**Kick-off: plug seedling transplanter**

Growers who move seedlings from plug trays into packs by hand can't find the staff. We'll build a stationary transplanter: a guarded gantry cell with twelve pneumatic grippers that lifts a row of plugs from trays on one belt and plants it in packs on a second.

**Work**
- At least 8,000 plants an hour.
- Trays: 45 mm high, 35 mm cells, twelve across. Packs: 60 mm high, 46 mm cells, twelve across. Some packs have uneven gaps, so spacing must change by recipe.
- Lanes reset without tools for trays 420 to 540 mm wide and packs 300 to 552 mm wide.
- Plants stand up to 60 mm above the soil. A wet plug weighs 0.1 kg, and a row takes up to 200 N to pull out. Each belt carries 500 N.

**Site**
- Neighbouring conveyors run at 850 mm above the floor.
- Room with doors shut: 2.6 m wide, 2.2 m deep, 1.9 m high. Mass up to 850 kg.
- Moved by crane, or by forklift with tines of 150 x 60 mm.
- 230 V single phase, 3 kW; air at 6 bar, up to 150 L/min.
- Greenhouse: 5 to 40 °C, wet, with fertiliser.

**Safety**
- CE marking. Nobody may reach moving parts (ISO 13857), and opening a door stops the machine.
- Guards take a person leaning with 300 N.
- Nothing may drop when power or air fails.

**Business**
We expect 20 machines a year at a middle price: cost matters, but downtime in the planting season matters more. Processes and suppliers are open.

# The design

## What one cycle must do

Twelve plants at 8,000 an hour allow 12 × 3,600 / 8,000 = 5.4 s a cycle. Each cycle pulls a row with up to 200 N, spreads it from 35 to 46 mm pitch, carries it across and plants it. The 35 mm pitch is the hardest limit: everything that rides with a gripper must fit in that width.

## Choosing the layout

The belts lie side by side, 700 mm between centres, under one beam. The beam lifts all twelve grippers, and each gripper has its own carriage along it.

| Choice | Taken | Alternative, and why it loses |
|---|---|---|
| Spacing | a motor on each carriage | A scissor linkage needs one drive, but only gives even gaps |
| Lift | one lifting beam | Twelve long-stroke cylinders add mass and height to every carriage |
| Lift drive | two equal columns, geared electronically | A cross shaft keeps the ends level without power, but needs bearings and couplings across 1.9 m |
| Grip | needles from above | Pins from below need open tray bottoms and gaps in the belt |
| Frame | welded steel tube | Bolted aluminium profile has many joints to work loose under fork and crane |

## Getting a plant into and out of a gripper

Three 2 mm needles stand left, right and rear, so the front stays open. They circle a line 17 mm ahead of the piston rod, which lets the plant stand clear of rod and cylinder. Head and sole are forked toward the front.

The grippers come down in the emptied row, and the source belt brings the next stems into the forks. The receiving belt runs the other way, so its next step takes planted stems out.

The needles lean through fixed sleeves. Over the 40 mm stroke their tips close from a 17 mm to a 10 mm circle, 38 mm deep in the 45 mm plug. Drawn back, they end inside the sleeves, which strip off the plug. A 16 mm cylinder gives π/4 × 16² × 0.6 = 121 N out and 104 N back.

A bridge with nine fingers holds the tray down; six of them stand over a twelve-cell tray. It suits this tray's height and cell pitch, so it is changed with the tray.

## Twelve carriages in 35 mm each

Plates are 32 mm wide and rail blocks 27 mm long, on one size 12 rail. A 26 mm gearmotor turns a 20-tooth, module 1 pinion on a common rack. Rail and rack lie against shoulders milled in one set-up, which set the tooth mesh.

A carriage with its plant weighs about 1 kg, so 10 m/s² takes 10 N. The motor gives 0.27 N m / 0.010 m = 27 N. The rest covers rotor, seals and conduit drag.

The price is one short block. With 0.01 mm of play across its 20.5 mm body, the extended needle tips, 233 mm below, move 0.11 mm.

## Lift and beam

Beam, slides and carriages weigh about 30 kg. With the grippers over the tray, the left column carries about 17 kg (170 N) and 130 N of the pull: 300 N. Its motor gives 12 N m / 0.0306 m = 392 N continuously.

The hollow beam is 100 × 80 mm, with a second moment of 3.3 × 10⁶ mm⁴. Over 1,756 mm it sags 0.09 mm under its load and 0.10 mm more under 200 N at mid-span.

Motor brakes and spring-closed rail clamps, 600 N each, hold the beam when power or air fails. The parked grippers load the left column with about 180 N.

## Belts and lanes

500 N of trays at a friction of 0.35 needs 175 N. The worm gearmotor gives 19 N m / 0.041 m = 463 N. Trays and packs run along either side of a middle guide. The outer guides slide on slotted arms and lock with star knobs, giving lanes of 402 to 602 mm and 233 to 603 mm.

## Frame that travels

On a forklift, a quarter of 850 kg, the limit with all guards on, hangs on each leg, whose axis is 395 mm from the pocket's middle. In the lower side rails that gives 2,085 N × 395 mm / 50,000 mm³ = 16 MPa. The 6 mm wall is there for M6 threads. The pockets are 170 × 70 mm clear.

## Materials and processes at 20 a year

No piece earns a mould of its own. Sawn stock, laser-cut sheet and short milling jobs carry the design.

| Pieces | Material | Process | What it asks of the shape |
|---|---|---|---|
| Legs, rails, pockets | S235 | sawn, welded, powder coated | mounting holes drilled after welding |
| Beam, columns, guard bars | 6063-T6 | extruded profile, sawn | dies of their own for beam and columns; little milling |
| Carriage and slide plates | 6061-T6 | sawn, milled | the carriage plates' datum faces in one set-up |
| Gripper channels, stirrups | stainless 304 | laser, fold | cross holes drilled after folding |
| Needles | stainless spring steel 301 | headed, pointed | blunt tips spare the roots |
| Rollers | S235 | turned, welded, ground | centres in the stubs |
| Rack, pinions | C45 | cut, hobbed | run in grease |
| Conveyor beds, fence | galvanised DX51D | laser, fold | clinch nuts for threads |
| Panes | polycarbonate | routed | room to grow in the grooves |
| Cabinet | DC01 | laser, fold, weld, paint | collar and gasket at each door |

Motors, gearboxes, rails, cylinders, valves, belts and safety gear are bought. Six small boards of our own drive two carriages each.

## Hoses, wires and stopping

Twelve energy chains would each need a lane of their own along the whole beam. Each gripper instead gets one conduit, with two 4 mm air tubes and its wires, hanging in a free arc from the cabinet behind the beam.

A stop button or a door switch first makes the controller brake all axes. After 0.3 s the safety relay removes drive power, sets the brakes and dumps the air.

## Building and servicing it

1. Weld and coat the frame.
2. Fit rail, rack and carriages to the beam, then slides and columns, and bolt this gantry in.
3. Build each conveyor on the bench and bolt it to the lower rails.
4. Add hold-down, wired cabinet, doors and guards.

With an end stop off, carriages slide off the rail. A cylinder comes out forward with its block, needles and stirrup, and gives access to the channel's screws.

## Check against the brief

None of the changes asked for below is in the model that follows. All of them must be in before it is released.

| Target | Verdict |
|---|---|
| 8,000 plants/h | Lift 1.8 s, carriages 1.2 s, needles 0.3 s, belts 0.5 s: 3.8 s of 5.4 s. Met on paper; settling to be tested |
| Spacing by recipe | Met, down to 35 mm pitch |
| Lane widths | Guides met, by hand. A new tray type also needs its own hold-down, which sits on two socket screws: **missed** there. Needs hand knobs instead; their room behind the grippers, and the reach to the inner one 1.06 m from the doors, are to be checked |
| Plants 60 mm high | Met. The gripper passes 85 mm, but planted packs leave under the front guard with 70 mm |
| 200 N pull | Lift met. The hold-down bar can bow about 3 mm and its fingers flex too; tray lift to be tested |
| 500 N a belt | Drive met. The 3 mm bed may sag about 2 mm between its sides; effect on picking depth to be tested |
| Belts at 850 mm | Met |
| Room | 2,284 × 1,965 × 1,715 mm over handles, stop buttons, gearbox and lifting eyes fits. End tunnels may add 235 mm of depth; whether that is enough depends on their length |
| 850 kg | 740 kg leaves 110 kg for the added guards, which have yet to be weighed |
| Crane and forklift | Met, with tines that reach well past the middle of the 2.2 m width |
| 3 kW | Motors total 4 × 400 + 12 × 40 = 2,080 W. Losses to be measured |
| 150 L/min | Cylinders use about 14 L/min, hoses perhaps as much again. Met |
| Wet greenhouse, 40 °C | Most parts are coated, plated, aluminium or stainless; rack, pinions and lift rails rely on grease. Corrosion and cabinet heat to be tested |
| CE marking, no reach to moving parts | **Missed.** The top is open at 1,650 mm with the slides 210 mm inside, and 130 mm stays open over the belts and up to 255 mm beside them; ISO 13857's reach-through table ends at 120 mm. The underside, 635 mm above the floor, is open too. Needs a roof, a drained floor, end tunnels and panels beside the belts. Packs with plants stand 120 mm high, so the tunnels must be higher still; what length keeps hands off the grippers is to be proved |
| Doors stop the machine | All four are switched. In the 0.3 s to power-off a hand can move 1.6 m/s × 0.3 s = 0.48 m, and the slides are 0.21 m inside: **missed**. Needs door switches that lock until all axes stand still; stopping time to be tested |
| 300 N lean | Long guard bars bend 9 mm, met. Shut doors rest on their hinges and switch bodies; these and the panes' hold in their grooves to be tested |
| No drop | Beam met: a 600 N clamp against about 180 N. The needle heads have no lock, so a held plug may fall. Their valves must keep their position without power, so that nothing draws the needles back while the air runs out; to be tested |
| Middle price | Not costed |

Keeping the two lift columns level depends on the controller. That is the trade for leaving out the cross shaft, and it needs a test with one drive tripped.

design.py (build123d, millimetres) builds the pieces and their assembly, and ends with product, the parts list, where each made piece names the folder of its shop programs. Its other words: bodies: what moves as one, the first standing still; joins: how the copies of a body hold; joints: a tree, each at 0 in the pose drawn; stops: copies that meet at the end of a range; loops: pins that close a linkage; couples: gears, screws, belts and cables; cables: drawn only; order: each copy with the way it comes from, and how far; show: about six seconds of the product at work; carries: the load of its use; yearly: how many are made in a year; spec: the ratings, loads, sizes and flows of such a product; drives: what moves each axis; tools: tool points with their payload. Part 1 of 6:

FILE: design.py
"""Plug seedling transplanter: twelve needle grippers on a lifting beam over two tray belts, in a guarded frame."""

import math
from collections import Counter, namedtuple
from functools import cache

from build123d import *


# Welded frame
WIDTH, DEPTH, HEIGHT = 2200, 1750, 1650
TUBE, TUBE_R = 90, 9
TUBE_WALL = 6  # takes M6 threads
CAP_T = 20  # plates that close the legs and carry the threads of eyes and feet
LEG_FOOT = 60  # floor to leg
DECK = 725  # top of the lower rails
LINTEL = HEIGHT - TUBE  # underside of the upper rails
LEG_X, LEG_Y = (WIDTH - TUBE) / 2, (DEPTH - TUBE) / 2
POCKET_W, POCKET_H, POCKET_WALL, POCKET_R, POCKET_Y = 180, 80, 5, 7.5, 435
FLOAT_HOLE, SOCKET_HOLE = 9, 20  # M6 flange bolts float to take up the weldment's tolerance
FOOT_M, FOOT_D, FOOT_H, FOOT_STUD = 12, 60, 24, 80
EYE_M, EYE_D, EYE_BORE, EYE_COLLAR, EYE_SHANK = 16, 63, 35, 35, 27  # DIN 580
STOP_BOX, STOP_DEEP, STOP_HEAD, STOP_WALL = 68, 53, 40, 2.5
STOP_X, STOP_Z, STOP_PLATE_T = 1092, 1272, 6
STOP_KNOCK_OUT = 20
STOP_FIX = [(-20, -27), (20, 27)]
STOP_ENTRY_X, STOP_ENTRY_Z, GROMMET = 1080, 1060, 10  # where the stop's cable goes into the leg
LEAD_X, HOP, EXIT_Y, EXIT_GROMMET, FRAME_EARTH = 1035, 40, 750, 20, (1045, 705)  # the stop circuit's way through the top side rails
HANGER_L, HANGER_W, HANGER_T = 130, 60, 8

# Guards and doors
BAR, BAR_WALL = 35, 5
GROOVE_W, GROOVE_DEEP, GROOVE_WALL, PANE_T = 4.4, 14, 2.5, 4  # the panes sit 12 deep in their grooves
PANE_CORNER = 2 * GROOVE_DEEP
PANE_TAPE = 2  # 3 mm foam round each pane, squeezed in the groove; it takes up the growth in a hot greenhouse
BAR_ROOM, BAR_BACK = BAR / 2 - BAR_WALL, BAR / 2 - GROOVE_DEEP - GROOVE_WALL
TONGUE_L, TONGUE_MIDDLE = 35, (BAR_BACK - BAR_ROOM) / 2  # corner plugs inside the bars
GUARD_W, GUARD_Z, FRONT_GUARD_H, REAR_GUARD_H = 2110, 980, 585, 217
DOOR_GAP, MEETING_GAP = 3, 5
DOOR_W, DOOR_H = (DEPTH - 2 * TUBE - MEETING_GAP) / 2 - DOOR_GAP, LINTEL - DECK - 2 * DOOR_GAP
DOOR_Z = (DECK + LINTEL) / 2
HINGE_Y, HINGE_Z = DEPTH / 2 - TUBE - DOOR_GAP / 2, 305
HINGE_LEAF, HINGE_L, HINGE_T, HINGE_FIX, HINGE_PITCH = 24, 55, 5, 16, 34
HINGE_STOP, HINGE_HORN = 100, 4  # degrees; the horns that stop the door
HANDLE_FIX, HANDLE_OUT, HANDLE_W = 94, 42, 18
CATCH_L, CATCH_W, CATCH_H, CATCH_FIX, STRIKE_T = 60, 26, 25, 40, 8

# Conveyors; their frame has its origin midway between the rollers' axes
CONVEYOR_X, CONVEYOR_Y, ROLLER_Z = (-410, 290), 55, 808
ROLLER_D, ROLLER_WALL, ROLLER_L, ROLLER_Y = 80, 3, 624, 885
CROWN, ROLLER_FLOAT = 0.4, 0.4  # the taper that tracks the belt; end play of each bearing
BELT_W, BELT_T = 620, 2
BELT_TOP = ROLLER_Z + ROLLER_D / 2 + BELT_T
TRAY_H, TRAY_CELL, PACK_H, PACK_CELL = 45, 35, 60, 46  # the trays and packs that it is set up for
PLANT_ROOM = 85  # free over the tray, under the hold-down's bridge and up through each gripper
SHEET_T = 3
BED_X, BED_Y, BED_LOW = 323, 840, -48
STUB_FLANGE, STUB_SPIGOT, STUB_NECK, CENTRE_HOLE = 3, 25, 26, 5
STUB_SEAT, STUB_PLAY, GRINDING = 74.6, 0.06, 0.25  # the tube's ends are bored and faced, and the journals ground after welding, so that they run true
ROLLER_BEARING = (20, 27, 42, 12)  # 6004: bore, inner ring, outside, width
DRIVE_D, DRIVE_L, KEY, KEY_L, KEY_DEEP = 18, 66, 6, 40, 3.5  # DIN 6885 key
NOSE_T, NOSE_L, NOSE_EYE, NOSE_SLOT, NOSE_CIRCLE = 15, 145, 36, 24, 60
TIE_D, TIE_Y, TIE_Z = 16, 762, 22
TAKE_UP, TAKE_UP_L, TAKE_UP_FIX, TAKE_UP_Y = 16, 40, 13, 722  # jack screw blocks
RETURN_D, RETURN_AXLE, RETURN_Y, LUG_W = 30, 14, (-140, 320), 40
RETURN_Z = -(ROLLER_D + RETURN_D) / 2 - BELT_T
SKID_T, SKID_W, SKID_FROM, SKID_TO, SKID_STEP, SKID_TOP = 5, 45, 480, 900, 730, -23
SKID_FIX_Y, SKID_FIX_Z, SKID_BOLT_X = (520, 690), -36, 300
WORM_CASE, WORM_W, WORM_OFFSET, WORM_HUB = 100, 71, 40, 30  # size 40 worm gearbox
WORM_FIX = 26.5  # four M6 on a 75 mm circle in each side; two hold it
WORM_SPOT_D, WORM_SPOT = 18, 3  # DIN 974-2; its bolts' hexagons stand between plate and roller, and are tightened once the shaft has centred it
SERVO, SERVO_CORNER, BELT_SERVO_L, LIFT_SERVO_L = 60, 12, 115, 145
GUIDE, GUIDE_WALL, GUIDE_R, GUIDE_L, GUIDE_EDGE = 40, 3, 3.5, 1830, 7
GUIDE_Z = ROLLER_D / 2 + BELT_T + 2
POST_Y, POST_W, POST_FIX, POST_FIX_Z = (-445, 65, 575), 40, 12, 15
GUIDE_SCREW_X = -BED_X - NOSE_T + GUIDE_EDGE + 0.5
TRAY_DATUM = CONVEYOR_X[1] + GUIDE_SCREW_X + GUIDE_EDGE - GUIDE  # trays run along one side of the middle guide, packs along the other
FENCE_Y, FENCE_STEP, FENCE_LOW, FENCE_TOP, FENCE_LIP = 900, 660, -5, 92, 30
LANE_X, LANE_FROM, LANE_TO, LANE_H = -90, -745, 885, 36
LANE_FLARE, LANE_FLARE_L = 15, 100  # degrees and length of the lane guides' mouths, which gather a pack 25 off its lane
ARM_Y, ARM_W, ARM_FIX = (-POST_Y[2], -POST_Y[0]), 30, 25
ARM_T, ARM_SLOT = 12, 370  # one receiving lane, 233 to 603 wide; its arms cross only the idle strip of the belt
TRAY_LANE, TRAY_ARM_T, TRAY_SLOT = 602, 8, 200  # the source lane, 602 to 402 wide
PHOTOCELL, PHOTOCELL_FIX, PHOTOCELL_Y, PHOTOCELL_EYE = (36, 20, 12), 14, -60, 16
PHOTOCELL_Z = FENCE_TOP - GUIDE / 2
HOLD_Y, HOLD_W, HOLD_T, HOLD_SPACER_D = 0, 30, 10, 14  # the hold-down's bridge stands behind the grippers, and is changed with the tray
HOLD_SPACER = BELT_TOP + TRAY_H + PLANT_ROOM - (ROLLER_Z + GUIDE_Z + GUIDE)
HOLD_ROD, HOLD_RODS, HOLD_REACH, HOLD_GAP = 6, 9, 90, 1  # its fingers reach forward past the row that is picked, on every other cell wall
HOLD_LEAD, HOLD_RISE, HOLD_BEND = 25, 20, 15  # the fingers' turned-up noses: length, degrees, radius
KNOB_D, KNOB_H, KNOB_STUD, LANE_KNOB_STUD = 40, 26, 60, 20

# Lift columns; their frame stands on the profile's lower end, x inward, the motor toward -y
COLUMN, COLUMN_X, COLUMN_Y = 90, 965, 95
COLUMN_SIDE, COLUMN_BACK, COLUMN_LAND, COLUMN_SLOT = 10, 6, 12, 6  # walls and belt slot
FLUTE_W, FLUTE_DEEP, FLUTE_X = 6, 3, 18
END_T, END_W, END_REACH, END_BOLT = 12, 110, 95, (-75, 28)
SHIM_T = 2  # nominal; chosen to suit the welded frame
COLUMN_Z, COLUMN_L = DECK + END_T, LINTEL - DECK - 2 * END_T - SHIM_T
COLUMN_PORTS = [(x, y) for x in (-36, 36) for y in (-40, 40)]
LIFT = (-20, 230)
PULLEY_Z = 1462 - COLUMN_Z
PULLEY_TEETH, BELT_PITCH, LIFT_BELT_L, LIFT_BELT_W, LIFT_BELT_T, LIFT_BELT_Y = 24, 8, 1520, 20, 2.1, -15  # HTD 8M
PULLEY_D, PULLEY_RIM, PULLEY_W, PULLEY_CHEEK, PULLEY_HUB, PULLEY_HUB_L = 59.8, 66, 25, 1.5, 36, 7
IDLER_Z = PULLEY_Z - (LIFT_BELT_L - PULLEY_TEETH * BELT_PITCH) / 2
IDLER_BEARING, IDLER_SLOT = (12, 17.1, 28, 8), 12  # 6001
IDLER_SPACER, IDLER_BUSH = 16, 25
GEAR_FLANGE, GEAR_FLANGE_T, GEAR_FIX, GEAR_PILOT, GEAR_L, GEAR_SHAFT, GEAR_SHAFT_L = 70, 10, 28.5, 50, 65, 16, 42
Rail = namedtuple("Rail", "w h waist pitch screw head sink top gap block_w block_l body_l fix_x fix_y thread")
RAIL_20 = Rail(20, 17.5, 14.6, 60, 5, 9.5, 8.5, 30, 4.6, 44, 77.5, 50.5, 18, 16, 6)
RAIL_12 = Rail(12, 8, 10, 25, 3, 6, 4.5, 13, 3, 27, 27, 20.5, 7.5, 10, 3.5)
LIFT_RAIL_L, LIFT_RAIL_Y = 520, 25
SLIDE_T, SLIDE_W, SLIDE_LOW, SLIDE_TOP = 12, 100, -10, 260  # heights from the beam's underside
SLIDE_X = COLUMN / 2 + RAIL_20.top
SLIDE_BLOCKS, RAIL_CLAMP_Z, RAIL_CLAMP_L, RAIL_CLAMP_FIX = (59, 172), 233, 42, 12
CLAMP_Z, CLAMP_L, CLAMP_W, CLAMP_FIX, JAW_T = 113, 50, 35, (BELT_PITCH, 13.5), 8
CLAMP_H = SLIDE_X - PULLEY_D / 2 - LIFT_BELT_T
JAW_TEETH, JAW_GROOVE, JAW_GROOVE_DEEP = 6, 5.4, 3.4
STOP_BLOCK, STOP_BLOCK_FIX, STOP_BLOCK_EDGE = (28, 45, 25), 7, 10
BUFFER_D, BUFFER_L, BUFFER_M, BUFFER_AT = 20, 12, 6, (25, 15)

# Beam; its frame and the carriages' lie on its lower front edge
BEAM_H, BEAM_D, BEAM_Z = 100, 80, 1060
BEAM_L, BEAM_Y = 2 * (COLUMN_X - SLIDE_X - SLIDE_T), COLUMN_Y - BEAM_D / 2
BEAM_FACE, BEAM_WALL, BEAM_BOSS, BEAM_PORT = 8, 5, 17, 9
BEAM_FLUTE_Z = 14
TRACK_L, TRACK_Z = 1680, 48  # with a stop block off, a carriage leaves the rail ahead of the slide plate
MODULE, PINION_TEETH, BACKLASH = 1, 20, 0.15
RACK_W, RACK_H, RACK_TOP, RACK_SCREW_Z, RACK_SCREWS, RACK_PITCH = 10, 15, 98, 92, 17, 100
PINION_R = MODULE * PINION_TEETH / 2
SHOULDER, LEDGE_H = 2, 6  # rail, rack and carriage blocks lie against milled shoulders, which set the mesh
LEDGE_TOP = TRACK_Z - RAIL_12.w / 2
PITCH_LINE = RACK_TOP - RACK_H + MODULE
MOTOR_Z = PITCH_LINE - PINION_R

# Carriages and grippers
GRIPPERS, GRIPPER_PITCH, HOME_X = 12, 35, -822
TRAVEL = -2 * HOME_X - (GRIPPERS - 1) * GRIPPER_PITCH
PLATE_W, PLATE_T, PLATE_LOW, PLATE_TOP = 32, 10, 10, 106
PLATE_Y = -RAIL_12.top - PLATE_T
BUMPER_D, BUMPER_L, BUMPER_OUT = 6, 6, 1.5  # neighbours meet here, plate to plate, and their blocks stay apart
PACK_GAP = GRIPPER_PITCH - PLATE_W - BUMPER_OUT
MOTOR_D, MOTOR_L, MOTOR_FLANGE_T, MOTOR_FIX = 26, 80, 6, 12.5
MOTOR_PILOT, MOTOR_SHAFT, MOTOR_SHAFT_L, MOTOR_FLAT = 24, 6, 21, 2.5
PINION_W, PINION_HUB, PINION_HUB_L, PINION_GAP = 9, 14, 7, 1
THIN_T = 1.5
BRACKET_LOW, BRACKET_KNEE, BRACKET_TOP, BRACKET_D, BRACKET_FIX = 92, 114, 160, 36, (8, 99)
GLAND_Z, SENSOR, SENSOR_AT = 121, (12, 24, 14), (-6, 146)
MAGNET_D, MAGNET_T = 8, 3  # the next carriage's sensor finds it through both flanges
CHANNEL_W, CHANNEL_D, CHANNEL_FIX = 31, 33, (48, 20)
CHANNEL_LOW, CHANNEL_HEEL, CHANNEL_KNEE, CHANNEL_TOP = -130, -112, 36, 56
WINDOW, WINDOW_Z = (24, 11), (12, -22)
CYLINDER_OUT, SHOULDER_Z, STROKE = 19, -48, 40  # axis ahead of the carriage plate
CYLINDER_L, CYLINDER_D, CYLINDER_CAP, BARREL_D, BORE = 92, 20, 12, 17.3, 16  # ISO 6432
NOSE_M, NOSE_THREAD, ROD_D, ROD_OUT, ROD_THREAD = 16, 17, 6, 22, 16
NOSE_NUT, NOSE_NUT_T = 22, 6  # locks the cylinder with its ports to the front
BLOCK_W, BLOCK_D, BLOCK_T, BLOCK_FIX = 25, 30, 10, 8.5
PLUG_OUT = 17  # the needles stand round a line this far ahead of the piston rod, so that the plant passes the rod and the cylinder
HEAD_D, HEAD_W, HEAD_T, HEAD_CAP_T, ROD_NUT_T = 27, 24, 10, 3, 3
HEAD_FORK, HEAD_TAIL, HEAD_TAIL_W, CAP_DOWEL, CAP_DOWEL_L, CAP_DOWEL_Y = 11, 14, 14, 2, 6, 10
HEAD_Z = SHOULDER_Z - ROD_OUT - ROD_NUT_T - HEAD_CAP_T
PEG_D, PEG_L, PEG_DEEP, PEG_DROP, PEG_PLAY, PEG_TIGHT = 4, 14, 8, 6.5, 0.3, 0.05  # runs in a slot of the channel, and keeps the head from turning
NEEDLES, NEEDLE_D, NEEDLE_L, NEEDLE_R, EYELET_R, EYELET_DROP = 3, 2, 68, 10.5, 8.5, 64  # left, right and rear: the front is open
NEEDLE_HEAD, NEEDLE_HEAD_T, SEAT_D, SEAT_DEEP, SEAT_LAND, SEAT_RELIEF = 3.4, 1.2, 3.8, 1.8, 1, 3.8
PIVOT_Z = HEAD_Z - NEEDLE_HEAD_T - 0.2
NEEDLE_LEAN = math.degrees(math.atan((NEEDLE_R - EYELET_R) / EYELET_DROP))
SLEEVE_D, SLEEVE_L, SLEEVE_BORE, SLEEVE_NECK, SLEEVE_PRESS = 5, 8, 3, 4, 0.04  # the needles draw right back into their sleeves, which strip off the plug
STIRRUP_W, STIRRUP_H, STIRRUP_R, STIRRUP_FIX_Y, STIRRUP_FIX_Z = 27.9, 38, 2, (-1, 9), 31
SOLE_D, SOLE_FORK, SOLE_MOUTH = 25, 8, 18  # the belt brings the stem into the sole's fork
STRAP = [(-19, 0), (-9, 0), (-9, 6), (14, 24), (14, STIRRUP_H), (-6, STIRRUP_H), (-6, 26), (-19, 6)]  # the stirrup's side: back from the piston rod, height
STIRRUP_Z = PIVOT_Z - EYELET_DROP + (SLEEVE_L - THIN_T) / 2
TUBE_TIES = [((0, 119, 45), (0, -0.28, 0.96)), ((0, 107, 70), (0, -0.6, 0.8))]  # where the two air tubes are tied together, and their heading
Gland = namedtuple("Gland", "m bore flats length")
SMALL_GLAND, LARGE_GLAND = Gland(16, 12.6, 20, 22), Gland(25, 21, 30, 30)

# Cabinet; its frame lies on its lower front edge
CABINET_W, CABINET_H, CABINET_Y, CABINET_T = 1920, 348, 595, 2
LID_D, LID_GAP, LIP = 32, 3, 25  # rear doors
SHELL_D = DEPTH / 2 - CABINET_Y - LID_D
LID_W, LID_H, LID_HINGE_Z = CABINET_W / 2 - LID_GAP / 2, CABINET_H - 2 * LID_GAP, 110
LOCK_AT, LOCK_D, LOCK_REACH = (45, CABINET_H / 2), 22, 38
TONGUE_W, TONGUE_T, TONGUE_RAMP = 18, 3, (6, 2.2)  # the ramps draw the door onto its gasket
CABINET_POST, COLLAR_T, COLLAR_H, COLLAR_R, COLLAR_SEAM = 40, 3, 25, 4.5, 0.4  # each door's opening lies between two posts, and has a collar
OPENING = (CABINET_W / 2 - CABINET_T - 1.5 * CABINET_POST, CABINET_H - 2 * LIP)
OPENING_X = (CABINET_POST + OPENING[0]) / 2
GASKET_W, GASKET_T = 12, 7  # foam on the door, which the collar squeezes to 5
DOOR_EARTH, WALL_EARTH, EARTH_M = (200, -60), (200, 78), 5
BOW_X, BOW_LOW, DOOR_TIE = 890, 50, (110, 18)  # the doors' leads hang beside the hinges, and are tied this far from the door's edge and face
CONDUIT_X, CONDUIT_PITCH, CONDUIT_Z = -342, 52, 304
LIFT_CONDUIT_X, BELT_CONDUITS = 880, [(-690, 110), (900, 110)]
HANG_FRONT, HANG_REAR, HANG_Y = 915, (-800, -280, 280, 800), (45, 210)
MANIFOLD_AT, VALVES, VALVE_W, MANIFOLD_H, MANIFOLD_D, MANIFOLD_ENDS = (-700, 95), 16, 12.5, 76, 34, (46, 14)
DUMP_AT, DUMP = (-838, 103), (60, 70, 40)
REGULATOR_AT, REGULATOR = (-925, 100), 50
BUNDLE_AT, BUNDLE_PITCH, BUNDLE_HOLE, BUS_AT = (-790, 36), 6, 40, (-782, 165)
FAN_AT, FAN, FAN_CUT = (125, 228), 120, 92
SWITCH_AT, SWITCH = (55, 131), 48
INLET_AT, INLET = (40, 36), (56, 44, 28)
PANEL_LOW, PANEL_TOP, PANEL_Y = 40, 280, 14  # a plate behind each door, and all that is on them
CONTROL_PLATE, POWER_PLATE, CONTROL_FIX, POWER_FIX, PLATE_EARTHS = (-720, 80), (250, 900), (-470, 60), (265, 860), (-640, 820)
PANEL_Z, PANEL_ROWS = (PANEL_LOW + PANEL_TOP) / 2, (PANEL_LOW + 14, PANEL_TOP - 14)
PANEL_FIX = [(x, z) for x in CONTROL_FIX + POWER_FIX for z in PANEL_ROWS]
CARD, CARD_FIX, CARD_STANDOFF = (110, 80, 1.6), (50, 35), 12
CARD_SUPPLY, CARD_LOGIC, CARD_BUS, CARD_AXES, CARD_PLUG_H = (0, 32), (-30, -32), (0, -32), [(-27, 32), (27, 32)], 12
CARDS = [(x, PANEL_Z + z) for x in (-250, -120, 10) for z in (55, -55)]
AMPLIFIER, AMPLIFIER_X, AMPLIFIER_FIX = (45, 160, 140), (300, 360, 420, 480), 87
DIN_L, DIN_X, DIN_FIX = 390, (-520, 700), (-175, 0, 175)  # EN 60715 top-hat rail 35 x 7.5
MODULES = {  # place along the rails; width, height, depth
    "Logic supply": ((-675,), (40, 125, 110)), "Controller": ((-580,), (130, 100, 75)), "Bus module": ((-485,), (45, 100, 75)), "Safety relay": ((-420,), (45, 100, 115)),
    "Shunt regulator": ((-452.5,), (18, 100, 100)), "Fuse block": ((-360,), (63, 90, 70)), "Motor supply": ((562,), (110, 125, 150)), "Contactor": ((645, 692), (45, 85, 90)), "Mains filter": ((740,), (45, 100, 80)),
    "Breaker": ((774, 793, 812), (18, 85, 70)), "Main breaker": ((842,), (36, 85, 70)), "Terminal block": ((875,), (24, 60, 45)), "Logic fuse block": ((-705,), (18, 90, 70))}
SCREEN, SCREEN_CUT, SCREEN_FIX, SCREEN_X = (220, 160), (192, 138), (103, 73), 420
BUTTON_X, BUTTON_Y, BUTTON_D, BUTTON_HOLE, BUTTON_DEEP = 260, (45, -20), 22, 22.5, 45  # emergency stop and reset beside the touch panel

# Holes
RIGHT, LEFT, BACK, FRONT, UP, DOWN = (1, 0, 0), (-1, 0, 0), (0, 1, 0), (0, -1, 0), (0, 0, 1), (0, 0, -1)
BOTH = (-1, 1)
BASE = (Align.CENTER, Align.CENTER, Align.MIN)
COARSE = {3: 0.5, 4: 0.7, 5: 0.8, 6: 1, 8: 1.25, 12: 1.75, 16: 2}
CLEARANCE = {3: 3.4, 4: 4.5, 5: 5.5, 6: 6.6, 8: 9, 12: 13}
COUNTERBORE = {3: 6, 4: 8, 5: 10, 6: 11}
CLINCH_HOLE = {3: 4.2, 4: 5.4, 5: 6.4, 6: 8.7}
LEAD_IN = 0.5
EDGE_BREAK = 0.3  # on the cut edges of pieces that are too long to tumble: by hand after saw and laser, in the program on the lathe
Holes = namedtuple("Holes", "at along d depth pitch blind sink recess recess_d", defaults=(0, False, 0, 0, 0))


def clear(m, at, along, depth, sunk=False, recess=0):
    """Clearance holes for screws of size m: plain, countersunk or counterbored."""
    return Holes(at, along, CLEARANCE[m], depth, sink=round(2.24 * m, 1) * sunk, recess=recess, recess_d=COUNTERBORE[m] if recess else 0)


def tapped(m, at, along, depth, blind=False, pitch=None):
    return Holes(at, along, m, depth, pitch or COARSE[m], blind)


def clinched(m, at, along, depth):
    """Holes in sheet for self-clinching nuts or standoffs of size m."""
    return Holes(at, along, CLINCH_HOLE[m], depth)


def corners(a, b, x=0, y=0):
    return [(x + i * a, y + j * b) for i in BOTH for j in BOTH]


def row(count, pitch):
    return [(k - (count - 1) / 2) * pitch for k in range(count)]


def level(points, z=0):
    return [(x, y, z) for x, y in points]


def guard_fixings(height):
    return [GUARD_Z + BAR / 2, GUARD_Z + height - BAR / 2]


def leg_holes(side, end):
    half = TUBE / 2
    hinge_y = end * (HINGE_Y + HINGE_FIX - LEG_Y)
    holes = [
        tapped(5, [(side * half, hinge_y, DOOR_Z + a * HINGE_Z + b * HINGE_PITCH / 2) for a in BOTH for b in BOTH], (-side, 0, 0), TUBE_WALL),
        tapped(6, [(side * ((GUARD_W - BAR) / 2 - LEG_X), end * half, z) for z in guard_fixings(REAR_GUARD_H if end > 0 else FRONT_GUARD_H)], (0, -end, 0), TUBE_WALL)]
    if end < 0:
        holes.append(Holes([(side * (STOP_ENTRY_X - LEG_X), -half, STOP_ENTRY_Z)], BACK, GROMMET, TUBE_WALL))
        holes.append(Holes([(side * (LEAD_X - LEG_X), half, LINTEL - HOP)], FRONT, GROMMET, TUBE_WALL))
    return holes


def side_rail_holes(side, top):
    z, along = (-TUBE / 2, UP) if top else (TUBE / 2, DOWN)
    holes = [tapped(6, [(side * (COLUMN_X - END_BOLT[0] - LEG_X), COLUMN_Y + a * END_BOLT[1], z) for a in BOTH], along, TUBE_WALL)]
    if top:
        x, lead = side * (CATCH_X - LEG_X), side * (LEAD_X - LEG_X)
        holes.append(tapped(4, [(x, a * DOOR_Y + b * CATCH_FIX / 2, z) for a in BOTH for b in BOTH], along, TUBE_WALL))
        holes.append(Holes([(x, a * (DOOR_Y + CATCH_L), z) for a in BOTH] + [(lead, HOP + TUBE / 2 - LEG_Y, z)], along, GROMMET, TUBE_WALL))
        holes.append(Holes([(lead, EXIT_Y, z)], along, EXIT_GROMMET, TUBE_WALL))
        if side > 0:
            holes.append(tapped(6, [(FRAME_EARTH[0] - LEG_X, FRAME_EARTH[1], z)], along, TUBE_WALL))
    return holes


def rail_holes(rail, length):
    return Holes([(x, 0, rail.h) for x in row(int((length - 10) // rail.pitch) + 1, rail.pitch)], DOWN, rail.screw + 0.5, rail.h, recess=rail.sink, recess_d=rail.head)


def block_holes(rail, along=None):
    return tapped(rail.screw, level(corners(along or rail.fix_x, rail.fix_y), rail.top), DOWN, rail.thread)


DOOR_Y = DEPTH / 2 - TUBE - DOOR_GAP - DOOR_W / 2
CATCH_X = WIDTH / 2 - BAR - STRIKE_T - CATCH_W / 2
SKID_BOLTS = [c + a * SKID_BOLT_X for c in CONVEYOR_X for a in BOTH]
LOWER_RAIL_HOLES = [Holes([(x, 0, TUBE / 2) for x in SKID_BOLTS], DOWN, FLOAT_HOLE, TUBE_WALL), Holes([(x, 0, -TUBE / 2) for x in SKID_BOLTS], UP, SOCKET_HOLE, TUBE_WALL, sink=SOCKET_HOLE + 2 * LEAD_IN)]
REAR_TOP_RAIL_HOLES = [tapped(6, [(x, CABINET_Y + HANG_Y[1] - LEG_Y, -TUBE / 2) for x in HANG_REAR], UP, TUBE_WALL)]
TOP_CAP_HOLES, FOOT_CAP_HOLES = [tapped(EYE_M, [(0, 0, CAP_T)], DOWN, CAP_T)], [tapped(FOOT_M, [(0, 0, CAP_T)], DOWN, CAP_T)]
STOP_PLATE_HOLES = [tapped(4, level(STOP_FIX, STOP_PLATE_T), DOWN, STOP_PLATE_T)]
CABINET_HANGER_HOLES = [tapped(6, [(WIDTH / 2 - TUBE - HANG_FRONT, 0, HANGER_T)], DOWN, HANGER_T)]

TONGUE_FIX = (BAR + TONGUE_L) / 2
DOOR_CORNER_HOLES = tapped(4, level([(TONGUE_FIX, TONGUE_MIDDLE), (TONGUE_MIDDLE, TONGUE_FIX)], -BAR_ROOM), UP, 13)
DOOR_SILL_HOLES, MEETING_STILE_HOLES = [[clear(4, [(TONGUE_MIDDLE, -BAR / 2, a * ((size - BAR) / 2 - TONGUE_FIX)) for a in BOTH], BACK, BAR_WALL)] for size in (DOOR_W, DOOR_H)]
HINGE_STILE_HOLES = MEETING_STILE_HOLES + [tapped(5, [(HINGE_FIX - (BAR + DOOR_GAP) / 2, BAR / 2, a * HINGE_Z + b * HINGE_PITCH / 2) for a in BOTH for b in BOTH], FRONT, BAR_WALL)]
HANDLE_STILE_HOLES = MEETING_STILE_HOLES + [tapped(5, [(0, BAR / 2, a * HANDLE_FIX / 2) for a in BOTH], FRONT, BAR_WALL)]
DOOR_HEAD_HOLES = DOOR_SILL_HOLES + [tapped(4, [(0, -BAR / 2, a * CATCH_FIX / 2) for a in BOTH], BACK, BAR_WALL)]
GUARD_CORNER_HOLES = clear(6, [(0, 0, BAR / 2)], DOWN, BAR)
LEAF_HOLES = clear(5, [(HINGE_FIX, 0, a * HINGE_PITCH / 2) for a in BOTH], FRONT, HINGE_T, sunk=True)
SWING_LEAF_HOLES = LEAF_HOLES._replace(at=[(-x, y, z) for x, y, z in LEAF_HOLES.at])
HANDLE_HOLES = clear(5, [(a * HANDLE_FIX / 2, 0, HANDLE_OUT) for a in BOTH], DOWN, HANDLE_OUT, recess=HANDLE_OUT - 7)
CATCH_HOLES = clear(4, [(a * CATCH_FIX / 2, 0, CATCH_H) for a in BOTH], DOWN, CATCH_H)
STRIKE_HOLES = clear(4, [(a * CATCH_FIX / 2, 0, STRIKE_T) for a in BOTH], DOWN, STRIKE_T, recess=3)

BED_HOLES = [holes for a in BOTH for holes in (
    clear(8, [(a * BED_X, y, z) for y, z in corners(TIE_Y, TIE_Z)], (-a, 0, 0), SHEET_T),
    clear(6, [(a * BED_X, y, RETURN_Z) for y in RETURN_Y], (-a, 0, 0), SHEET_T))]
BED_FIX = [(a * y, SKID_FIX_Z) for a in BOTH for y in SKID_FIX_Y] + [(y + a * POST_FIX, POST_FIX_Z) for y in POST_Y for a in BOTH]
BED_NUT_HOLES, TAKE_UP_NUT_HOLES = [
    [clinched(m, [(a * BED_X, y, z) for y, z in fix], (-a, 0, 0), SHEET_T) for a in BOTH] for m, fix in ((6, BED_FIX), (5, corners(TAKE_UP_Y, TAKE_UP_FIX)))]
NOSE_FIX = [(ROLLER_Y - TIE_Y, a * TIE_Z) for a in BOTH]
NOSE_HOLES = clear(6, [Vector(NOSE_CIRCLE / 2, 0).rotate(Axis.Z, turn) for turn in range(0, 360, 90)], UP, NOSE_T)  # for a flange; left free
DRIVE_PLATE_HOLES = [Holes([(WORM_FIX, a * WORM_FIX, 0) for a in BOTH], UP, CLEARANCE[6], NOSE_T, recess=WORM_SPOT, recess_d=WORM_SPOT_D), clear(8, level(NOSE_FIX), UP, NOSE_T), NOSE_HOLES]
WORM_HOLES = [tapped(6, level(corners(WORM_FIX, WORM_FIX), z), along, 10) for z, along in ((0, UP), (WORM_W, DOWN))]
TIE_L = 2 * (BED_X - SHEET_T)
TIE_BAR_HOLES = [tapped(8, [(0, 0, a * TIE_L / 2)], (0, 0, -a), 16, blind=True) for a in BOTH]
TAKE_UP_BLOCK_HOLES = [clear(5, [(a * TAKE_UP_FIX, 0, TAKE_UP) for a in BOTH], DOWN, TAKE_UP), tapped(8, [(0, TAKE_UP / 2, TAKE_UP / 2)], FRONT, TAKE_UP)]
GUIDE_POST_HOLES = [clear(6, [(a * POST_FIX, POST_FIX_Z, NOSE_T) for a in BOTH], DOWN, NOSE_T), tapped(6, [(0, GUIDE_Z, NOSE_T - GUIDE_EDGE - 0.5)], FRONT, 18, blind=True)]
MIDDLE_GUIDE_HOLES = [clear(6, [(GUIDE_EDGE - GUIDE / 2, y, GUIDE / 2) for y in (*POST_Y, HOLD_Y)], DOWN, GUIDE)]
SOURCE_GUIDE_HOLES = MIDDLE_GUIDE_HOLES + [
    Holes([(-GUIDE / 2, PHOTOCELL_Y, 0)], RIGHT, PHOTOCELL_EYE, GUIDE), tapped(3, [(-GUIDE / 2, PHOTOCELL_Y + a * PHOTOCELL_FIX, 0) for a in BOTH], RIGHT, GUIDE_WALL)]
PHOTOCELL_HOLES = clear(3, [(a * PHOTOCELL_FIX, 0, PHOTOCELL[2]) for a in BOTH], DOWN, PHOTOCELL[2])
FENCE_FIX_X = 18
SIGHT_HOLE = Holes([(SHEET_T, PHOTOCELL_Y, PHOTOCELL_Z)], LEFT, PHOTOCELL_EYE, SHEET_T)
FENCE_HOLES = [
    clear(6, [(SHEET_T, y + b * POST_FIX, POST_FIX_Z) for y in POST_Y for b in BOTH], LEFT, SHEET_T), SIGHT_HOLE,
    tapped(3, [(SHEET_T, PHOTOCELL_Y + a * PHOTOCELL_FIX, PHOTOCELL_Z) for a in BOTH], LEFT, SHEET_T), clinched(6, [(FENCE_FIX_X, y, FENCE_TOP) for y in ARM_Y], DOWN, SHEET_T)]
LANE_GUIDE_HOLES = [SIGHT_HOLE._replace(at=[(SHEET_T, a * PHOTOCELL_Y, PHOTOCELL_Z) for a in BOTH], d=PHOTOCELL_EYE - 4), clinched(6, [(FENCE_FIX_X, y + a * ARM_FIX, FENCE_TOP) for y in ARM_Y for a in BOTH], DOWN, SHEET_T)]
ARM_L = BED_X - LANE_X
TRAY_ARM_L = TRAY_DATUM - TRAY_LANE - FENCE_FIX_X - CONVEYOR_X[0] - GUIDE_SCREW_X + TRAY_SLOT
LANE_ARM_HOLES, TRAY_ARM_HOLES = [[clear(6, [(0, a * ARM_FIX, t) for a in BOTH], DOWN, t)] for t in (ARM_T, TRAY_ARM_T)]
HOLD_SPAN = CONVEYOR_X[1] - CONVEYOR_X[0]
HOLD_X = [TRAY_DATUM - (2 * k + 1) * TRAY_CELL - CONVEYOR_X[0] - GUIDE_SCREW_X for k in range(HOLD_RODS)]
HOLD_DOWN_BAR_HOLES = [clear(6, [(0, 0, HOLD_T), (HOLD_SPAN, 0, HOLD_T)], DOWN, HOLD_T), Holes([(x, 0, HOLD_T) for x in HOLD_X], DOWN, HOLD_ROD + 0.1, HOLD_T)]
HOLD_SPACER_HOLES = [tapped(6, [(0, 0, a * HOLD_SPACER / 2)], (0, 0, -a), 14, blind=True) for a in BOTH]


def skid_holes(hand):
    """The skid's origin lies under the outside of its upright, level with the conveyor's middle."""
    bolts = [(SKID_BOLT_X - BED_X - SKID_T, hand * (LEG_Y + a * CONVEYOR_Y), SKID_T) for a in BOTH]
    return [clear(6, [(0, hand * y, ROLLER_Z - DECK + SKID_FIX_Z) for y in SKID_FIX_Y], LEFT, SKID_T), clinched(6, bolts, DOWN, SKID_T)]


LIFT_RAIL_Z = COLUMN_L - LIFT_RAIL_L / 2
LIFT_RAIL_HOLES, TRACK_HOLES = rail_holes(RAIL_20, LIFT_RAIL_L), rail_holes(RAIL_12, TRACK_L)
STOP_REACH = BUFFER_L + STOP_BLOCK[0] / 2
LIFT_STOPS = [BEAM_Z - COLUMN_Z + CLAMP_Z + end + a * (CLAMP_L / 2 + STOP_REACH) for a, end in zip(BOTH, LIFT)]
LIFT_STOP_Y, BEAM_STOP_X, BEAM_STOP_Z = LIFT_BELT_Y - BUFFER_AT[0], PLATE_W / 2 - HOME_X + STOP_REACH, BEAM_H / 2
COLUMN_HOLES = [
    tapped(5, [(x, -COLUMN / 2, z) for x, z in corners(GEAR_FIX, GEAR_FIX, y=PULLEY_Z)], BACK, COLUMN_SIDE),
    tapped(5, [(COLUMN / 2, LIFT_RAIL_Y, LIFT_RAIL_Z + x) for x, _, _ in LIFT_RAIL_HOLES.at], LEFT, COLUMN_LAND),
    tapped(5, [(COLUMN / 2, LIFT_STOP_Y, z + a * STOP_BLOCK_FIX) for z in LIFT_STOPS for a in BOTH], LEFT, 9, blind=True),
    Holes([(0, COLUMN / 2, IDLER_Z)], FRONT, 24, COLUMN_SIDE),
    tapped(6, level(COLUMN_PORTS), UP, 17, blind=True), tapped(6, level(COLUMN_PORTS, COLUMN_L), DOWN, 17, blind=True)]
END_BOLTS = [(END_BOLT[0], a * END_BOLT[1]) for a in BOTH]
COLUMN_PLATE_HOLES = [clear(6, level(COLUMN_PORTS, END_T), DOWN, END_T, recess=6.5), Holes(level(END_BOLTS, END_T), DOWN, FLOAT_HOLE, END_T)]
COLUMN_SHIM_HOLES = [Holes(level(END_BOLTS), UP, FLOAT_HOLE, SHIM_T)]
GEAR_HOLES = clear(5, level(corners(GEAR_FIX, GEAR_FIX), GEAR_FLANGE_T), DOWN, GEAR_FLANGE_T)
BEAM_PORTS = [(BEAM_PORT, -1), (BEAM_PORT, 1), (BEAM_H - BEAM_PORT, 1)]  # height, side; the fourth corner lies under a rail block
SLIDE_PLATE_HOLES = [
    clear(5, [p for z in SLIDE_BLOCKS for p in level(corners(RAIL_20.fix_x, RAIL_20.fix_y, z, -LIFT_RAIL_Y), SLIDE_T)], DOWN, SLIDE_T, recess=5.2),
    clear(5, level(corners(RAIL_CLAMP_FIX, RAIL_20.fix_y, RAIL_CLAMP_Z, -LIFT_RAIL_Y), SLIDE_T), DOWN, SLIDE_T, recess=5.2),
    clear(4, level(corners(*CLAMP_FIX, CLAMP_Z, -LIFT_BELT_Y), SLIDE_T), DOWN, SLIDE_T, recess=4.5),
    clear(8, [(z, side * (BEAM_D / 2 - BEAM_PORT), 0) for z, side in BEAM_PORTS], UP, SLIDE_T, sunk=True)]
BELT_CLAMP_HOLES = [clear(4, level(corners(*CLAMP_FIX), CLAMP_H), DOWN, CLAMP_H)]
BELT_JAW_HOLES = [tapped(4, level(corners(*CLAMP_FIX), JAW_T), DOWN, JAW_T)]
STOP_BLOCK_HOLES = [
    clear(5, [(a * STOP_BLOCK_FIX, 0, STOP_BLOCK[2]) for a in BOTH], DOWN, STOP_BLOCK[2], recess=7),
    tapped(BUFFER_M, [(STOP_BLOCK[0] / 2, *BUFFER_AT)], LEFT, STOP_BLOCK[0])]
RACK_HOLES = [clear(4, [(x, -RACK_W, RACK_SCREW_Z - PITCH_LINE) for x in row(RACK_SCREWS, RACK_PITCH)], BACK, RACK_W)]
BEAM_HOLES = [
    tapped(3, [(x, 0, TRACK_Z) for x, _, _ in TRACK_HOLES.at], BACK, BEAM_FACE),
    tapped(4, [(x, 0, RACK_SCREW_Z) for x, _, _ in RACK_HOLES[0].at], BACK, 8, blind=True),
    tapped(5, [(a * BEAM_STOP_X + b * STOP_BLOCK_FIX, 0, BEAM_STOP_Z) for a in BOTH for b in BOTH], BACK, BEAM_FACE),
    *[tapped(8, [(a * BEAM_L / 2, BEAM_D / 2 + a * side * (BEAM_D / 2 - BEAM_PORT), z) for z, side in BEAM_PORTS], (-a, 0, 0), 21, blind=True) for a in BOTH]]

# The carriage's pieces lie in its face: x along the beam, y up from the beam's underside, z forward from the plate's face
CARRIAGE_PLATE_HOLES = [
    clear(3, level(corners(RAIL_12.fix_x, RAIL_12.fix_y, y=TRACK_Z)), DOWN, PLATE_T, recess=5),
    tapped(3, level(corners(MOTOR_FIX, MOTOR_FIX, y=MOTOR_Z) + [(a * BRACKET_FIX[0], BRACKET_FIX[1]) for a in BOTH]), DOWN, PLATE_T),
    tapped(4, [(0, y, 0) for y in CHANNEL_FIX], DOWN, PLATE_T + SHOULDER)]
BUMPER_HOLE = Holes([(PLATE_W / 2, TRACK_Z, -PLATE_T / 2)], LEFT, BUMPER_D, BUMPER_L - BUMPER_OUT, blind=True)
MOTOR_HOLES = clear(3, level(corners(MOTOR_FIX, MOTOR_FIX), MOTOR_FLANGE_T), DOWN, MOTOR_FLANGE_T)
PINION_HOLES = [tapped(3, [(PINION_HUB / 2, 0, PINION_W + PINION_HUB_L / 2)], LEFT, (PINION_HUB - MOTOR_SHAFT) / 2 + 0.5)]
CABLE_BRACKET_HOLES = [
    clear(3, [(a * BRACKET_FIX[0], BRACKET_FIX[1], THIN_T) for a in BOTH], DOWN, THIN_T), Holes([(0, GLAND_Z, THIN_T)], DOWN, SMALL_GLAND.m + 0.3, THIN_T),
    clear(3, [(*SENSOR_AT, THIN_T)], DOWN, THIN_T)]
GRIPPER_CHANNEL_HOLES = [
    clear(4, [(0, y, THIN_T) for y in CHANNEL_FIX], DOWN, THIN_T), clear(3, [(a * BLOCK_FIX, SHOULDER_Z - BLOCK_T / 2, 0) for a in BOTH], UP, THIN_T),
    *[clear(3, [(a * CHANNEL_W / 2, STIRRUP_Z + STIRRUP_FIX_Z, CYLINDER_OUT - y)], (-a, 0, 0), THIN_T) for a, y in zip(BOTH, STIRRUP_FIX_Y)]]
CYLINDER_BLOCK_HOLES = [
    Holes([(0, 0, 0)], DOWN, NOSE_M + 0.5, BLOCK_T), tapped(3, [(a * BLOCK_FIX, CYLINDER_OUT - THIN_T, -BLOCK_T / 2) for a in BOTH], FRONT, 7.5, blind=True)]
NEEDLE_WAYS = [Vector(BACK).rotate(Axis.Z, 360 * k / NEEDLES) for k in range(NEEDLES)]


def needle_circle(r, z):
    return [(r * way.X, r * way.Y - PLUG_OUT, z) for way in NEEDLE_WAYS]


NEEDLE_HEAD_HOLES = [
    tapped(ROD_D, [(0, 0, 0)], DOWN, HEAD_T),
    Holes(needle_circle(NEEDLE_R, 0), DOWN, NEEDLE_D + 0.3, HEAD_T, recess=SEAT_DEEP, recess_d=SEAT_D),
    Holes(needle_circle(NEEDLE_R, -HEAD_T), UP, SEAT_RELIEF, HEAD_T - SEAT_DEEP - SEAT_LAND, blind=True),
    Holes([(0, CAP_DOWEL_Y, 0)], DOWN, CAP_DOWEL, CAP_DOWEL_L - HEAD_CAP_T, blind=True),
    Holes([(0, HEAD_TAIL, -PEG_DROP)], FRONT, PEG_D, PEG_DEEP, blind=True)]
HEAD_CAP_HOLES = [Holes([(0, y, HEAD_CAP_T)], DOWN, d + 0.1, HEAD_CAP_T) for y, d in ((0, ROD_D), (CAP_DOWEL_Y, CAP_DOWEL))]
STIRRUP_HOLES = [
    Holes(needle_circle(EYELET_R, 0), UP, SLEEVE_NECK, THIN_T),
    *[clinched(3, [(a * STIRRUP_W / 2, y, STIRRUP_FIX_Z)], (-a, 0, 0), THIN_T) for a, y in zip(BOTH, STIRRUP_FIX_Y)]]

MANIFOLD_L = VALVES * VALVE_W
MANIFOLD_FIX = [(x, a * (MANIFOLD_H / 2 - 7)) for x in (7 - MANIFOLD_ENDS[0], MANIFOLD_L + MANIFOLD_ENDS[1] / 2) for a in BOTH]
DUMP_FIX, REGULATOR_FIX = [(-22, -27), (22, 27)], [(-18, 17), (18, 17)]
CONDUITS = [CONDUIT_X + k * CONDUIT_PITCH for k in range(GRIPPERS)]
CABINET_SHELL_HOLES = [
    Holes([(x, 0, CONDUIT_Z) for x in CONDUITS] + [(BUS_AT[0], 0, BUS_AT[1])], BACK, SMALL_GLAND.m + 0.5, CABINET_T),
    Holes([(a * LIFT_CONDUIT_X, 0, CONDUIT_Z) for a in BOTH], BACK, LARGE_GLAND.m + 0.5, CABINET_T),
    Holes(level(BELT_CONDUITS), UP, LARGE_GLAND.m + 0.5, CABINET_T),
    Holes([(a * HANG_FRONT, HANG_Y[0], CABINET_H - CABINET_T) for a in BOTH] + [(x, HANG_Y[1], CABINET_H - CABINET_T) for x in HANG_REAR], UP, FLOAT_HOLE, CABINET_T),
    Holes([(BUNDLE_AT[0], 0, BUNDLE_AT[1])], BACK, BUNDLE_HOLE, CABINET_T),
    clinched(6, [(x, 0, z) for x, z in PANEL_FIX], BACK, CABINET_T),
    clinched(4, [(at[0] + x, 0, at[1] + z) for at, fix in ((MANIFOLD_AT, MANIFOLD_FIX), (DUMP_AT, DUMP_FIX), (REGULATOR_AT, REGULATOR_FIX)) for x, z in fix], BACK, CABINET_T)]
FAN_FIX, SWITCH_FIX, INLET_FIX = corners(FAN / 2 - 7, FAN / 2 - 7), [(-18, -18), (18, 18)], [(-22, 0), (22, 0)]
SWITCH_CUT, INLET_CUT, LEAD_GLAND_AT = 36, 26, (EXIT_Y - CABINET_Y, CONDUIT_Z)


def end_wall_holes(switched):
    """An end wall lies in its own plane: x back from the cabinet's front, y up."""
    mounts = [(FAN_AT, FAN_FIX)] + [(SWITCH_AT, SWITCH_FIX), (INLET_AT, INLET_FIX)] * switched
    holes = [
        clinched(5, [(SHELL_D - HINGE_FIX, CABINET_H / 2 + a * LID_HINGE_Z + b * HINGE_PITCH / 2, CABINET_T) for a in BOTH for b in BOTH], DOWN, CABINET_T),
        clinched(4, [(at[0] + x, at[1] + y, CABINET_T) for at, fix in mounts for x, y in fix], DOWN, CABINET_T)]
    others = [(WALL_EARTH, EARTH_M), (SWITCH_AT, SWITCH_CUT), (INLET_AT, INLET_CUT)] * switched + [(LEAD_GLAND_AT, SMALL_GLAND.m + 0.5)]
    return holes + [Holes([(*at, CABINET_T)], DOWN, d, CABINET_T) for at, d in others]


def lid_holes(hand):
    """A cabinet door lies on its face, its hinge edge at x = 0 and its free edge toward -hand; the flanges rise along z."""
    holes = [
        clinched(5, [(0, a * LID_HINGE_Z + b * HINGE_PITCH / 2, LID_D - HINGE_FIX) for a in BOTH for b in BOTH], (-hand, 0, 0), CABINET_T),
        Holes([(hand * (LOCK_AT[0] - LID_W), LOCK_AT[1] - CABINET_H / 2, 0)], UP, LOCK_D + 0.4, CABINET_T),
        Holes([(-hand * DOOR_EARTH[0], DOOR_EARTH[1], 0)], UP, EARTH_M, CABINET_T)]
    return holes + [clinched(4, level(corners(*SCREEN_FIX, -hand * SCREEN_X)), UP, CABINET_T)] * (hand > 0)


def plate_holes(fix, earth, nuts):
    return [clear(6, [(x, -z, SHEET_T) for x in fix for z in PANEL_ROWS], DOWN, SHEET_T), clinched(5, level(nuts, SHEET_T), DOWN, SHEET_T), Holes([(earth, -PANEL_ROWS[0], SHEET_T)], DOWN, EARTH_M, SHEET_T)]


DIN_NUTS = [[(x + u, -PANEL_Z) for u in DIN_FIX] for x in DIN_X]
CONTROL_PLATE_HOLES = plate_holes(CONTROL_FIX, PLATE_EARTHS[0], DIN_NUTS[0]) + [clinched(3, [p for x, z in CARDS for p in level(corners(*CARD_FIX, x, -z), SHEET_T)], DOWN, SHEET_T)]
MOUNTING_PLATE_HOLES = plate_holes(POWER_FIX, PLATE_EARTHS[1], DIN_NUTS[1] + [(x, a * AMPLIFIER_FIX - PANEL_Z) for x in AMPLIFIER_X for a in BOTH])
BUTTON_HOLES = Holes([(-BUTTON_X, y, 0) for y in BUTTON_Y], UP, BUTTON_HOLE, CABINET_T)
DRIVE_CARD_HOLES = Holes(level(corners(*CARD_FIX), CARD[2]), DOWN, 3.2, CARD[2])


def drill(*patterns):
    """Cuts holes into the part being built. Threads are plain, at the major diameter."""
    for h in patterns:
        with Locations(*[Plane(p, z_dir=h.along) for p in h.at]):
            Cylinder(h.d / 2, h.depth, align=BASE, mode=Mode.SUBTRACT)
            if h.blind and h.pitch:
                Cylinder((h.d - h.pitch) / 2, h.depth + 3 * h.pitch, align=BASE, mode=Mode.SUBTRACT)
            if h.recess:
                Cylinder(h.recess_d / 2, h.recess, align=BASE, mode=Mode.SUBTRACT)
            if h.sink:
                Cone(h.sink / 2, h.d / 2, (h.sink - h.d) / 2, align=BASE, mode=Mode.SUBTRACT)


def lead_in(d, mouth, along):
    """Chamfers the mouth of a bore in the part being built."""
    with Locations(Plane(mouth, z_dir=along)):
        Cone(d / 2 + LEAD_IN, d / 2, LEAD_IN, align=BASE, mode=Mode.SUBTRACT)


def threads(*patterns):
    """The tapped holes of a piece, as the product lists them."""
    return [{"male": False, "d": h.d, "pitch": h.pitch, "from": list(p), "to": list(Vector(p) + Vector(h.along) * h.depth)} for h in patterns if h.pitch for p in h.at]


def stud(d, start, end, pitch=None):
    return [{"male": True, "d": d, "pitch": pitch or COARSE[d], "from": [0, 0, start], "to": [0, 0, end]}]

def rod(d, start, end, mode=Mode.ADD, on=Plane.XY):
    """A cylinder on a plane's axis, added to the part being built or cut from it."""
    with Locations(on.offset((start + end) / 2)):
        Cylinder(d / 2, abs(end - start), mode=mode)


def slab(xs, ys, zs, mode=Mode.ADD):
    """A box between two values of each coordinate, added to the part being built or cut from it."""
    with Locations((sum(xs) / 2, sum(ys) / 2, sum(zs) / 2)):
        Box(abs(xs[1] - xs[0]), abs(ys[1] - ys[0]), abs(zs[1] - zs[0]), mode=mode)


def span(size, middle=0):
    return middle - size / 2, middle + size / 2


def hexagon(flats, start, end, mode=Mode.ADD):
    with BuildSketch(Plane.XY.offset(min(start, end))) as outline:
        RegularPolygon(flats / 2, 6, major_radius=False)
    extrude(outline.sketch, amount=abs(end - start), mode=mode)


def turned(profile):
    """A round piece from its half section, (radius, z) by (radius, z)."""
    with BuildPart() as piece:
        with BuildSketch(Plane.XZ):
            Polygon(*profile, align=None)
        revolve(axis=Axis.Z)
    return piece.part


def sleeve(outside, bore, length):
    return turned([(bore / 2, 0), (outside / 2, 0), (outside / 2, length), (bore / 2, length)])


def folded(plane, path, t, r):
    """The section of a folded sheet: its middle line, rounded at the bends and given its thickness."""
    with BuildSketch(plane) as section:
        with BuildLine():
            FilletPolyline(*path, radius=r + t / 2)
        trace(line_width=t)
    return section.sketch


def rims(sheet, t):
    """The cut edges round both faces of a folded sheet."""
    skins = [face for face in sheet.faces() if face.area > face.outer_wire().length * t / 2]
    return [edge for edge, faces in Counter(edge for face in skins for edge in face.edges()).items() if faces == 1]


def box_tube(plane, w, h, wall, r, length, holes=()):
    """A sawn length of tube, its ends deburred inside and out."""
    with BuildPart() as tube:
        with BuildSketch(plane):
            RectangleRounded(w, h, r)
            RectangleRounded(w - 2 * wall, h - 2 * wall, r - wall, mode=Mode.SUBTRACT)
        extrude(amount=length / 2, both=True)
        chamfer(tube.faces().filter_by(plane).edges(), EDGE_BREAK)
        drill(*holes)
    return tube.part


def extruded(plane, outline, voids, length, holes=()):
    with BuildPart() as profile:
        with BuildSketch(plane):
            Polygon(*outline, align=None)
            for void in voids:
                Polygon(*void, align=None, mode=Mode.SUBTRACT)
        extrude(amount=length / 2, both=True)
        drill(*holes)
    return profile.part


def block(xs, ys, zs, holes=(), corner=0):
    with BuildPart() as piece:
        slab(xs, ys, zs)
        if corner:
            fillet(piece.edges().filter_by(Axis.Z), corner)
        drill(*holes)
    return piece.part


# Frame

def leg(side, end):
    return box_tube(Plane.XY.offset((LEG_FOOT + HEIGHT) / 2), TUBE, TUBE, TUBE_WALL, TUBE_R, HEIGHT - LEG_FOOT - 2 * CAP_T, leg_holes(side, end))


def cross_rail(holes=()):
    return box_tube(Plane.YZ, TUBE, TUBE, TUBE_WALL, TUBE_R, WIDTH - 2 * TUBE, holes)


def side_rail(side, top):
    return box_tube(Plane.ZX, TUBE, TUBE, TUBE_WALL, TUBE_R, DEPTH - 2 * TUBE, side_rail_holes(side, top))


def make_front_left_leg():
    return leg(-1, -1)


def make_front_right_leg():
    return leg(1, -1)


def make_rear_left_leg():
    return leg(-1, 1)


def make_rear_right_leg():
    return leg(1, 1)


def make_lower_rail():
    return cross_rail(LOWER_RAIL_HOLES)


def make_front_top_rail():
    return cross_rail()


def make_rear_top_rail():
    return cross_rail(REAR_TOP_RAIL_HOLES)


def make_left_lower_rail():
    return side_rail(-1, False)


def make_right_lower_rail():
    return side_rail(1, False)


def make_left_top_rail():
    return side_rail(-1, True)


def make_right_top_rail():
    return side_rail(1, True)


def make_fork_pocket():
    return box_tube(Plane.YZ, POCKET_W, POCKET_H, POCKET_WALL, POCKET_R, WIDTH)


def make_top_cap():
    return block(span(TUBE), span(TUBE), (0, CAP_T), TOP_CAP_HOLES, TUBE_R)


def make_foot_cap():
    return block(span(TUBE), span(TUBE), (0, CAP_T), FOOT_CAP_HOLES, TUBE_R)


def make_stop_plate():
    return block(span(STOP_BOX), span(STOP_BOX), (0, STOP_PLATE_T), STOP_PLATE_HOLES, 4)


def make_cabinet_hanger():
    return block((0, HANGER_L), span(HANGER_W), (0, HANGER_T), CABINET_HANGER_HOLES)


def make_foot_pad():
    return turned([(0, 0), (FOOT_D / 2, 0), (FOOT_D / 2, 5), (12, 13), (9, 15), (0, 15)])


def make_foot_stud():
    with BuildPart() as foot:
        hexagon(17, 15, FOOT_H)
        rod(FOOT_M, FOOT_H, FOOT_H + FOOT_STUD)
    return foot.part


def make_lifting_eye():
    with BuildPart() as eye:
        rod(EYE_M, -EYE_SHANK, 0)
        Cone(EYE_COLLAR / 2, EYE_COLLAR / 2 - 6, 12, align=BASE)
        with Locations(Plane.XZ.shift_origin((0, 0, EYE_D / 2 + 2))):
            Torus((EYE_D + EYE_BORE) / 4, (EYE_D - EYE_BORE) / 4, rotation=(0, 0, 90))
    return eye.part


STOP_BASE_H, STOP_GLAND_L = 27, 20
STOP_HOLES = clear(4, level(STOP_FIX, STOP_WALL), DOWN, STOP_WALL)
STOP_ENTRY = Plane((0, -STOP_BOX / 2, STOP_BASE_H / 2), z_dir=FRONT)


def stop_half(low, high, room):
    with BuildPart() as half:
        add(block(span(STOP_BOX), span(STOP_BOX), (low, high), corner=6))
        add(block(span(STOP_BOX - 2 * STOP_WALL), span(STOP_BOX - 2 * STOP_WALL), room, corner=3.5), mode=Mode.SUBTRACT)
    return half.part


def make_stop_box():
    with BuildPart() as box:
        add(stop_half(0, STOP_BASE_H, (STOP_WALL, STOP_BASE_H)))
        rod(16, -STOP_WALL, 0, Mode.SUBTRACT, STOP_ENTRY)
        for a in BOTH:  # knock-outs for side entries
            rod(STOP_KNOCK_OUT, -STOP_WALL / 2, 0, Mode.SUBTRACT, Plane((a * STOP_BOX / 2, 0, STOP_BASE_H / 2), z_dir=(a, 0, 0)))
        drill(STOP_HOLES)
    return box.part
